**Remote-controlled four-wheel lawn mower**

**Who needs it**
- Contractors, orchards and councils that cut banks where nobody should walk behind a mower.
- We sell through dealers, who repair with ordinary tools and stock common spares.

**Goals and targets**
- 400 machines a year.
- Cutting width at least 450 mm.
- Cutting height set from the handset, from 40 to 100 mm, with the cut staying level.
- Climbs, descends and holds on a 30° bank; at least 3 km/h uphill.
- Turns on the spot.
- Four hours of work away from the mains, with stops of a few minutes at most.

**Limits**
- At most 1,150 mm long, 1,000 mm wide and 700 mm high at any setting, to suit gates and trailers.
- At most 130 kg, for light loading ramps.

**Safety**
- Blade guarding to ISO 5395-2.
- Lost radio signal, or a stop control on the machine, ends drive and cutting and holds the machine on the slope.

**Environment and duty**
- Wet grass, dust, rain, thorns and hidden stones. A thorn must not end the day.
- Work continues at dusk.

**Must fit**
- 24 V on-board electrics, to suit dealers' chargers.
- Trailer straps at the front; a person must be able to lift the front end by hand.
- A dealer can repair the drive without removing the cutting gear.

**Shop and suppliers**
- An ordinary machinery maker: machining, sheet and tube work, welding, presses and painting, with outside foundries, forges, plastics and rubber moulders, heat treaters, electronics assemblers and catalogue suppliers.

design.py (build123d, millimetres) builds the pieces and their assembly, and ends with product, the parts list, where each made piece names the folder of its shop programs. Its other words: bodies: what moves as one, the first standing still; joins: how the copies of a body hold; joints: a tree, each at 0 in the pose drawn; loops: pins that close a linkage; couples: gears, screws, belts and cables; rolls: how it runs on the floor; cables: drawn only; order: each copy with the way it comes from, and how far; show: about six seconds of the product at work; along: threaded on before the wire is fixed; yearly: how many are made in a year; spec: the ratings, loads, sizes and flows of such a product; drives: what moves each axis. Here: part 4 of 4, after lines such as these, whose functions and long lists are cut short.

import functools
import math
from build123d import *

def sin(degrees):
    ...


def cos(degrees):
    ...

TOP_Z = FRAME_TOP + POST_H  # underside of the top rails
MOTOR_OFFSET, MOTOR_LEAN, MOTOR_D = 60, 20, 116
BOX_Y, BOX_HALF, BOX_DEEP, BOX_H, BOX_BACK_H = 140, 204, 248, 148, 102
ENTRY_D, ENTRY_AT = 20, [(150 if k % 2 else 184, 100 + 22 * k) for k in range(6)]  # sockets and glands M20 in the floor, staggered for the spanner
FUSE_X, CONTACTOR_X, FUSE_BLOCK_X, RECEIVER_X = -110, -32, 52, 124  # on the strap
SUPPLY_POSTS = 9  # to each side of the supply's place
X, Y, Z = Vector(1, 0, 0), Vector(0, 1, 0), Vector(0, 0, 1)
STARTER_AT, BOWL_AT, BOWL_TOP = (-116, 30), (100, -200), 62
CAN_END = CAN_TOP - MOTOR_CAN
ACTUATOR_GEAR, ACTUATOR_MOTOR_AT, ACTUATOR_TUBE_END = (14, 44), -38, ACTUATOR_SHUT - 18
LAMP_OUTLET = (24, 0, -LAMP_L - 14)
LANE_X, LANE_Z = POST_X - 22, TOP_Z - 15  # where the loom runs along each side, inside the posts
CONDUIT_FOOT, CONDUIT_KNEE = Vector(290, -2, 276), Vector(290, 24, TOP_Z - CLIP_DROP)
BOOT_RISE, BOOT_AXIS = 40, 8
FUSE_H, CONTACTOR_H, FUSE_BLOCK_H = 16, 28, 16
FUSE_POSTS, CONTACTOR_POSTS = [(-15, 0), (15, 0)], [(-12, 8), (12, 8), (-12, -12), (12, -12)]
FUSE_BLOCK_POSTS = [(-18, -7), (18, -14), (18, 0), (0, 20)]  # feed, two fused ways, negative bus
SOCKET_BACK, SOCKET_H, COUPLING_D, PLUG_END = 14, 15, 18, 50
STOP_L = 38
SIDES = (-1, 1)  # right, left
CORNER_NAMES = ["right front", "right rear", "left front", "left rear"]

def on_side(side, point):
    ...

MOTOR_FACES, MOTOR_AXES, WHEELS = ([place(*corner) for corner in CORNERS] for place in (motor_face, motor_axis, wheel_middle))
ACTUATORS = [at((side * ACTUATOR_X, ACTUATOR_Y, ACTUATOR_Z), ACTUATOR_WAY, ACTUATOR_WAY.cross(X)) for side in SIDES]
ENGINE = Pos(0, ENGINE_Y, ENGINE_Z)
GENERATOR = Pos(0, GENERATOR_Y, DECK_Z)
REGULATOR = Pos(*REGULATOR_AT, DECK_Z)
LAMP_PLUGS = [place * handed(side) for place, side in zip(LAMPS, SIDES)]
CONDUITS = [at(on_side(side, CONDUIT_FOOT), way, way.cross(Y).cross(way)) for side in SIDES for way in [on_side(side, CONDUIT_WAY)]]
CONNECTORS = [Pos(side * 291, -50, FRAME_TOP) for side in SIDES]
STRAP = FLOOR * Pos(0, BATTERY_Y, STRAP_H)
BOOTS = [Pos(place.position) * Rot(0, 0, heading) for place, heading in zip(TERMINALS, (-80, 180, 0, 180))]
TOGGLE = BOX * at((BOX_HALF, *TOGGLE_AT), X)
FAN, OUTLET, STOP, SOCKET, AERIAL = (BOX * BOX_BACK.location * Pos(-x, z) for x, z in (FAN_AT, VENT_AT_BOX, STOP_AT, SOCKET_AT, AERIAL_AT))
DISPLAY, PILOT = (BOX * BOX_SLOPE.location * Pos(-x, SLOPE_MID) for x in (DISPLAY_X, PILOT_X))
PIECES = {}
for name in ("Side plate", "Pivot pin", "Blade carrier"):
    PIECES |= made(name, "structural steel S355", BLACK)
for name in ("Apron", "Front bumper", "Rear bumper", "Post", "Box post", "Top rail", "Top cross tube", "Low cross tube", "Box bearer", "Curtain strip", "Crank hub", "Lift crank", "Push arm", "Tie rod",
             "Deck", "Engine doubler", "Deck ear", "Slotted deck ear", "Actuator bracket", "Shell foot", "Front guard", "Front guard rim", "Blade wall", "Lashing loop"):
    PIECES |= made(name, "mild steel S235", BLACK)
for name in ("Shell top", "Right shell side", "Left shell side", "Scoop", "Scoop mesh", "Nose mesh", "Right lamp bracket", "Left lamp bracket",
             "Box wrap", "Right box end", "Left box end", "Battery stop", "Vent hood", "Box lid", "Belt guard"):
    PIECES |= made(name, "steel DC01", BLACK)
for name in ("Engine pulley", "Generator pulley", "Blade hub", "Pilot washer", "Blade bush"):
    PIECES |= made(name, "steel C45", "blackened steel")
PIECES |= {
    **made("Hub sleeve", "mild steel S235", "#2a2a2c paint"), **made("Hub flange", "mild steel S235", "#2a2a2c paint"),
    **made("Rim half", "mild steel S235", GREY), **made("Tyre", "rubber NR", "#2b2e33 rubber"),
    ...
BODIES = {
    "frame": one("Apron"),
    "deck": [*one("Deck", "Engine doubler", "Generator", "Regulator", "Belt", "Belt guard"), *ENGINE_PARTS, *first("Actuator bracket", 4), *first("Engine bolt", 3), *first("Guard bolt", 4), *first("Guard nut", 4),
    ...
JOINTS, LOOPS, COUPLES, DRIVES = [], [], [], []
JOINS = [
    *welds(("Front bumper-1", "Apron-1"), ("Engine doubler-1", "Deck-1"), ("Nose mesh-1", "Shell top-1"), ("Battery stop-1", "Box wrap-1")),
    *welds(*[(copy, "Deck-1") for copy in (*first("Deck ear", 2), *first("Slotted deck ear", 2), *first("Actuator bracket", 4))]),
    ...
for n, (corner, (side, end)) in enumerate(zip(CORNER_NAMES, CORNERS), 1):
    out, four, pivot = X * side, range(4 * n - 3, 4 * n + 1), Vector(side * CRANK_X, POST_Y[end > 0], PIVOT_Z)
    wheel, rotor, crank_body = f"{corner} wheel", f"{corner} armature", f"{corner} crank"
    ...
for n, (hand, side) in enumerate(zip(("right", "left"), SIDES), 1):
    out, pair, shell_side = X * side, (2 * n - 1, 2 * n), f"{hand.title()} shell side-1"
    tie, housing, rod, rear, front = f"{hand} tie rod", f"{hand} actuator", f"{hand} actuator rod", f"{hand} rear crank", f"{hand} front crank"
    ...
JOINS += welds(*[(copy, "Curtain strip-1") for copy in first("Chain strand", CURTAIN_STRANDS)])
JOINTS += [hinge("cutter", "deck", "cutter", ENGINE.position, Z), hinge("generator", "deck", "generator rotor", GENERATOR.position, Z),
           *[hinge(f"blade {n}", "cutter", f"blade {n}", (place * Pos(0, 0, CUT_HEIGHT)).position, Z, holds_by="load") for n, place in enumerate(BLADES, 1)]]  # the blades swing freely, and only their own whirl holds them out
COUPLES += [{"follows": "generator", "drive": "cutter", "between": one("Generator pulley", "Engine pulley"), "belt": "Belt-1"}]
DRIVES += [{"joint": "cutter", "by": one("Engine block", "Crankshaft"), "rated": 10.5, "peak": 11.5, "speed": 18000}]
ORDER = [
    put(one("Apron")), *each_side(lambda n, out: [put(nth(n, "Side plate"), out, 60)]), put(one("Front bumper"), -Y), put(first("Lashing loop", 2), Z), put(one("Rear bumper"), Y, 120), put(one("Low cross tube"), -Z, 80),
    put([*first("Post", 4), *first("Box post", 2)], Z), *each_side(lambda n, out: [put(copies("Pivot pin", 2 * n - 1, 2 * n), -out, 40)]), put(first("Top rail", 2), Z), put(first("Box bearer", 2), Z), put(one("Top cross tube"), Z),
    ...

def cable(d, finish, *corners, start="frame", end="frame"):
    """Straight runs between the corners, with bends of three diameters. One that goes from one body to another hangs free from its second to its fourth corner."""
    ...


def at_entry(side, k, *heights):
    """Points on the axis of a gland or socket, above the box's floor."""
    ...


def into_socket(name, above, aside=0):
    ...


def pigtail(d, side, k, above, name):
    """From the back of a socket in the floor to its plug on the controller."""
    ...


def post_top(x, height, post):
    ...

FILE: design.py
PLUS, MINUS, LINK_FROM, LINK_TO = ([place * Pos(run * cos(BOOT_RISE), 0, BOOT_AXIS + run * sin(BOOT_RISE)) for run in (0, 34)] for place in BOOTS)
FUSE_IN, FUSE_OUT = (post_top(FUSE_X, FUSE_H, post) for post in FUSE_POSTS)
CONTACTOR_IN, CONTACTOR_OUT, COIL_MINUS, COIL_PLUS = (post_top(CONTACTOR_X, CONTACTOR_H, post) for post in CONTACTOR_POSTS)
BLOCK_FEED, SOCKET_WAY, CONTROL_WAY, BUS = (post_top(FUSE_BLOCK_X, FUSE_BLOCK_H, post) for post in FUSE_BLOCK_POSTS)
SHEATH_END = at_entry(1, 5, 45)[0]  # where the regulator's cable splits into its cores
UNDER_PLUG = -PLUG_END - 38  # where the leads turn up into their plugs
SHEATH, RED_LEAD = "black rubber", "red plastic"

# Rails
#   24 V battery: two blocks in series, through the 125 A fuse, 16 mm2; the generator (36 A, 6 mm2; its regulator holds the blocks at their float voltage, 27.4 V) and the charging socket (5 A, fused at 7.5 A) feed the same point.
#   24 V drive, 80 A rated and 124 A for 10 s: from there through the 150 A contactor to the controller, 16 mm2.
#   24 V control, 2.6 A: through a 5 A fuse, the main switch and the stop button. It alone feeds the contactor's coil, the brakes, the relays, the flywheel brake's solenoid and the 5 V converter,
#     so the stop button cuts the drives, sets the brakes and earths the magneto without the processor, even while rolling wheels feed the drive rail.
#   5 V, 0.5 A: the controller's own converter, for its processor, the receiver and the lifts' potentiometers.
# Loads
#   Wheel motors, 19 A each (82 A at stall if nothing limited them): one H-bridge each, with a shunt and a 30 A fuse, 2 x 2.5 mm2. The processor holds each to 30 A, and to 19 A after 10 s.
#   Brakes, 0.3 A each, 2 x 0.5 mm2 in the motors' leads: a transistor and a 1 A fuse a side. They bite when the sticks are centred, the radio link is lost or the control rail falls.
#   Lift actuators, 1.5 A each: a reversing relay, a transistor and a 3 A fuse each, through the lever connectors. The processor reads both potentiometers, keeps the rods within 0.5 mm and stops both if one lags.
#   Headlamps, 0.4 A each: a transistor and a 1 A fuse each.   Fan and display: on the drive rail, behind a 1 A fuse.   Warning lamp: two thin cores from the regulator.
#   Starter solenoid, 2 A: a relay, behind a 3 A fuse.   Starter motor, 40 A: from the main fuse, back through the engine's earth lead, 16 mm2.
#   Ignition: a relay's resting contact earths the magneto when the radio link is lost or the control rail falls.
#   Flywheel brake's solenoid, 1 A: the same relay's second pole feeds it from the control rail, so the brake bites when the magneto is earthed.
CABLES = [
    cable(7, RED_LEAD, *PLUS, FUSE_IN),
    cable(7, SHEATH, *LINK_FROM, *LINK_TO[::-1]),
    cable(7, RED_LEAD, FUSE_OUT, (-68, 198, 546), CONTACTOR_IN),
    cable(7, RED_LEAD, CONTACTOR_OUT, *into_socket("supply", 134, -SUPPLY_POSTS)),
    cable(7, SHEATH, *MINUS, BUS),
    cable(7, SHEATH, BUS, *into_socket("supply", 122, SUPPLY_POSTS)),
    cable(5, RED_LEAD, SHEATH_END, (146, 342, 500), (100, 262, 524), (-60, 232, 534), FUSE_OUT),
    cable(5, SHEATH, SHEATH_END, (152, 338, 510), (84, 262, 536), BUS),
    cable(3, SHEATH, PILOT * Pos(0, 0, -24), PILOT * Pos(0, 0, -45), (140, 332, 480), SHEATH_END),
    cable(4, RED_LEAD, FUSE_OUT, (-70, 162, 543), (10, 162, 543), BLOCK_FEED),
    cable(2.2, RED_LEAD, CONTROL_WAY, (95, 192, 550), (140, 299.5, 548), TOGGLE * Pos(-9.5, 0, -45), TOGGLE * Pos(-9.5, 0, -29)),
    cable(2.2, RED_LEAD, TOGGLE * Pos(0, 0, -29), TOGGLE * Pos(0, 0, -64), STOP * Pos(-4, 0, -STOP_L - 25), STOP * Pos(-4, 0, -STOP_L)),
    cable(2.2, RED_LEAD, STOP * Pos(4, 0, -STOP_L), STOP * Pos(4, 0, -STOP_L - 20), (10, 260, 550), (5, 185, 551), COIL_PLUS),
    cable(2.2, RED_LEAD, STOP * Pos(4, 0, -STOP_L), STOP * Pos(4, 0, -STOP_L - 14), *into_socket("control", 60)),
    cable(2.2, SHEATH, COIL_MINUS, (-30, 168, 553), (15, 170, 554), (24, 210, 546), BUS),
    cable(2.8, RED_LEAD, SOCKET * Pos(-3, 0, -12), SOCKET * Pos(-3, 0, -40), (84, 285, 544), (84, 178, 544), SOCKET_WAY),
    cable(2.8, SHEATH, SOCKET * Pos(3, 0, -12), SOCKET * Pos(3, 0, -40), (66, 300, 552), (56, 240, 548), BUS),
    cable(3, SHEATH, DISPLAY * Pos(0, 0, -18), DISPLAY * Pos(0, 0, -38), *into_socket("display", 55)),
    cable(2.5, SHEATH, FAN * Pos(-29.8, 0, -14), FAN * Pos(-50, 0, -14), *into_socket("fan", 50)),
    cable(3, SHEATH, STRAP * Pos(RECEIVER_X + 15, 0, 7), STRAP * Pos(RECEIVER_X + 15, 0, 34), (100, 290, 544), *into_socket("receiver", 60)),
    cable(1.8, SHEATH, AERIAL * Pos(0, 0, -10), AERIAL * Pos(0, 0, -40), (90, 245, 514), STRAP * Pos(RECEIVER_X - 16, 24, 8), STRAP * Pos(RECEIVER_X - 16, 13, 8)),
    cable(7, RED_LEAD, ENGINE * Pos(STARTER_AT[0], STARTER_AT[1] + 55, 130), ENGINE * Pos(STARTER_AT[0], STARTER_AT[1] + 100, 130), (-165, 110, 300), *at_entry(-1, 0, -100, 134), (-115, 222, 546), FUSE_OUT, start="deck"),
    cable(7, SHEATH, ENGINE * Pos(60, 76, 77), ENGINE * Pos(90, 115, 77), (165, 110, 300), *at_entry(1, 0, -100, 136), (100, 214, 546), BUS, start="deck"),
    cable(5, SHEATH, ENGINE * Pos(STARTER_AT[0], STARTER_AT[1] + 55, 116), ENGINE * Pos(STARTER_AT[0], STARTER_AT[1] + 90, 116), (-150, 230, 280), *at_entry(-1, 5, -110, -PLUG_END), start="deck"),
    pigtail(5, -1, 5, 92, "engine"),
    cable(11.5, SHEATH, GENERATOR * Pos(0, 62, 38), (0, 222, 270), (126, 222, 246), REGULATOR * Pos(-24, 42, 14), start="deck", end="deck"),  # 3 x 4 mm2
    cable(12.5, SHEATH, REGULATOR * Pos(24, 42, 14), REGULATOR * Pos(24, 110, 14), (130, 330, 260), *at_entry(1, 5, -100), SHEATH_END, start="deck"),
]
for n, (hand, side) in enumerate(zip(("right", "left"), SIDES)):
    front, rear = (MOTOR_AXES[2 * n + k] * Pos(MOTOR_D / 2 + 4, 0, CAN_END - 5) for k in (0, 1))
    lane = lambda y, inward=0, up=0: (side * (LANE_X - inward), y, LANE_Z + up)
    plug_in = lambda k, inward=0: [(side * (LANE_X - inward), BOX_Y + ENTRY_AT[k][1], TOP_Z + UNDER_PLUG), *at_entry(side, k, UNDER_PLUG, -PLUG_END)]
    outlet, sleeve_end = LAMP_PLUGS[n] * Pos(*LAMP_OUTLET), CONDUITS[n]
    lift_lead = [ACTUATORS[n] * Pos(ACTUATOR_MOTOR_AT, 0, z) for z in (ACTUATOR_GEAR[0] - 10, -45)]
    CABLES += [
        cable(9, SHEATH, front, front * Pos(60, 0, 0), lane(-240), lane(190), *plug_in(1)),
        cable(9, SHEATH, rear, rear * Pos(30, 0, 0), *plug_in(2)[1:]),
        cable(5, SHEATH, outlet, outlet * Pos(30, 0, 0), lane(-320, 0, 30), lane(-260, 0, 9), lane(285, 0, 9), *plug_in(4, 30)),
        cable(8, SHEATH, sleeve_end, on_side(side, CONDUIT_KNEE), on_side(side, CONDUIT_KNEE + Y * 44), lane(104, 4, -14), lane(170, 11, -2), lane(250, 11, 4), *plug_in(3, 11)),
        pigtail(7, side, 1, 75, f"{hand} front motor"), pigtail(7, side, 2, 90, f"{hand} rear motor"), pigtail(5, side, 3, 66, f"{hand} lift"), pigtail(3, side, 4, 50, f"{hand} lamp"),
        *[pigtail(3, side, k, 58, f"{hand} brakes") for k in (1, 2)],
        cable(4.5, RED_LEAD, CONNECTORS[n] * Pos(side * 5, 20, 7), CONNECTORS[n] * Pos(side * 5, 40, 12), sleeve_end),
        cable(2.5, SHEATH, CONNECTORS[n] * Pos(side * -5, 20, 7), CONNECTORS[n] * Pos(side * -5, 30, 10), sleeve_end),
        cable(5, SHEATH, *lift_lead, (side * 291, -160, 280), CONNECTORS[n] * Pos(0, -80, 7), CONNECTORS[n] * Pos(0, -20, 7), start=f"{hand} actuator"),
        cable(3, SHEATH, *lift_lead, (side * 300, -150, 280), CONNECTORS[n] * Pos(side * 16, -70, 3), CONNECTORS[n] * Pos(side * 16, 45, 3), sleeve_end, start=f"{hand} actuator"),  # its potentiometer
    ]

product = {
    "name": "Remote-controlled four-wheel lawn mower",
    "yearly": 400,
    "pieces": PIECES,
    "bodies": BODIES,
    "joins": JOINS,
    "joints": JOINTS,
    "loops": LOOPS,
    "couples": COUPLES,
    "drives": DRIVES,
    "rolls": {"along": [0, -1, 0], "wheels": [[f"{corner} wheel", f"Tyre-{n}"] for n, corner in enumerate(CORNER_NAMES, 1)]},
    "cables": CABLES,
    "order": ORDER,
    "show": [
        {"light": True, "seconds": 0.5},
        {"move": {"left lift": 22, "right lift": 22}, "seconds": 1},
        {"move": {"left lift": -20, "right lift": -20, "cutter": -720}, "seconds": 1.5},
        {"move": {"roll": 600, "cutter": -2880}, "seconds": 2.5, "steady": True},
        {"move": {"roll": 0, "left lift": 0, "right lift": 0, "cutter": -3960}, "seconds": 1.5},
    ],
    "spec": {"grams": 117000, "size": [980, 880, None], "volts": 24},
}
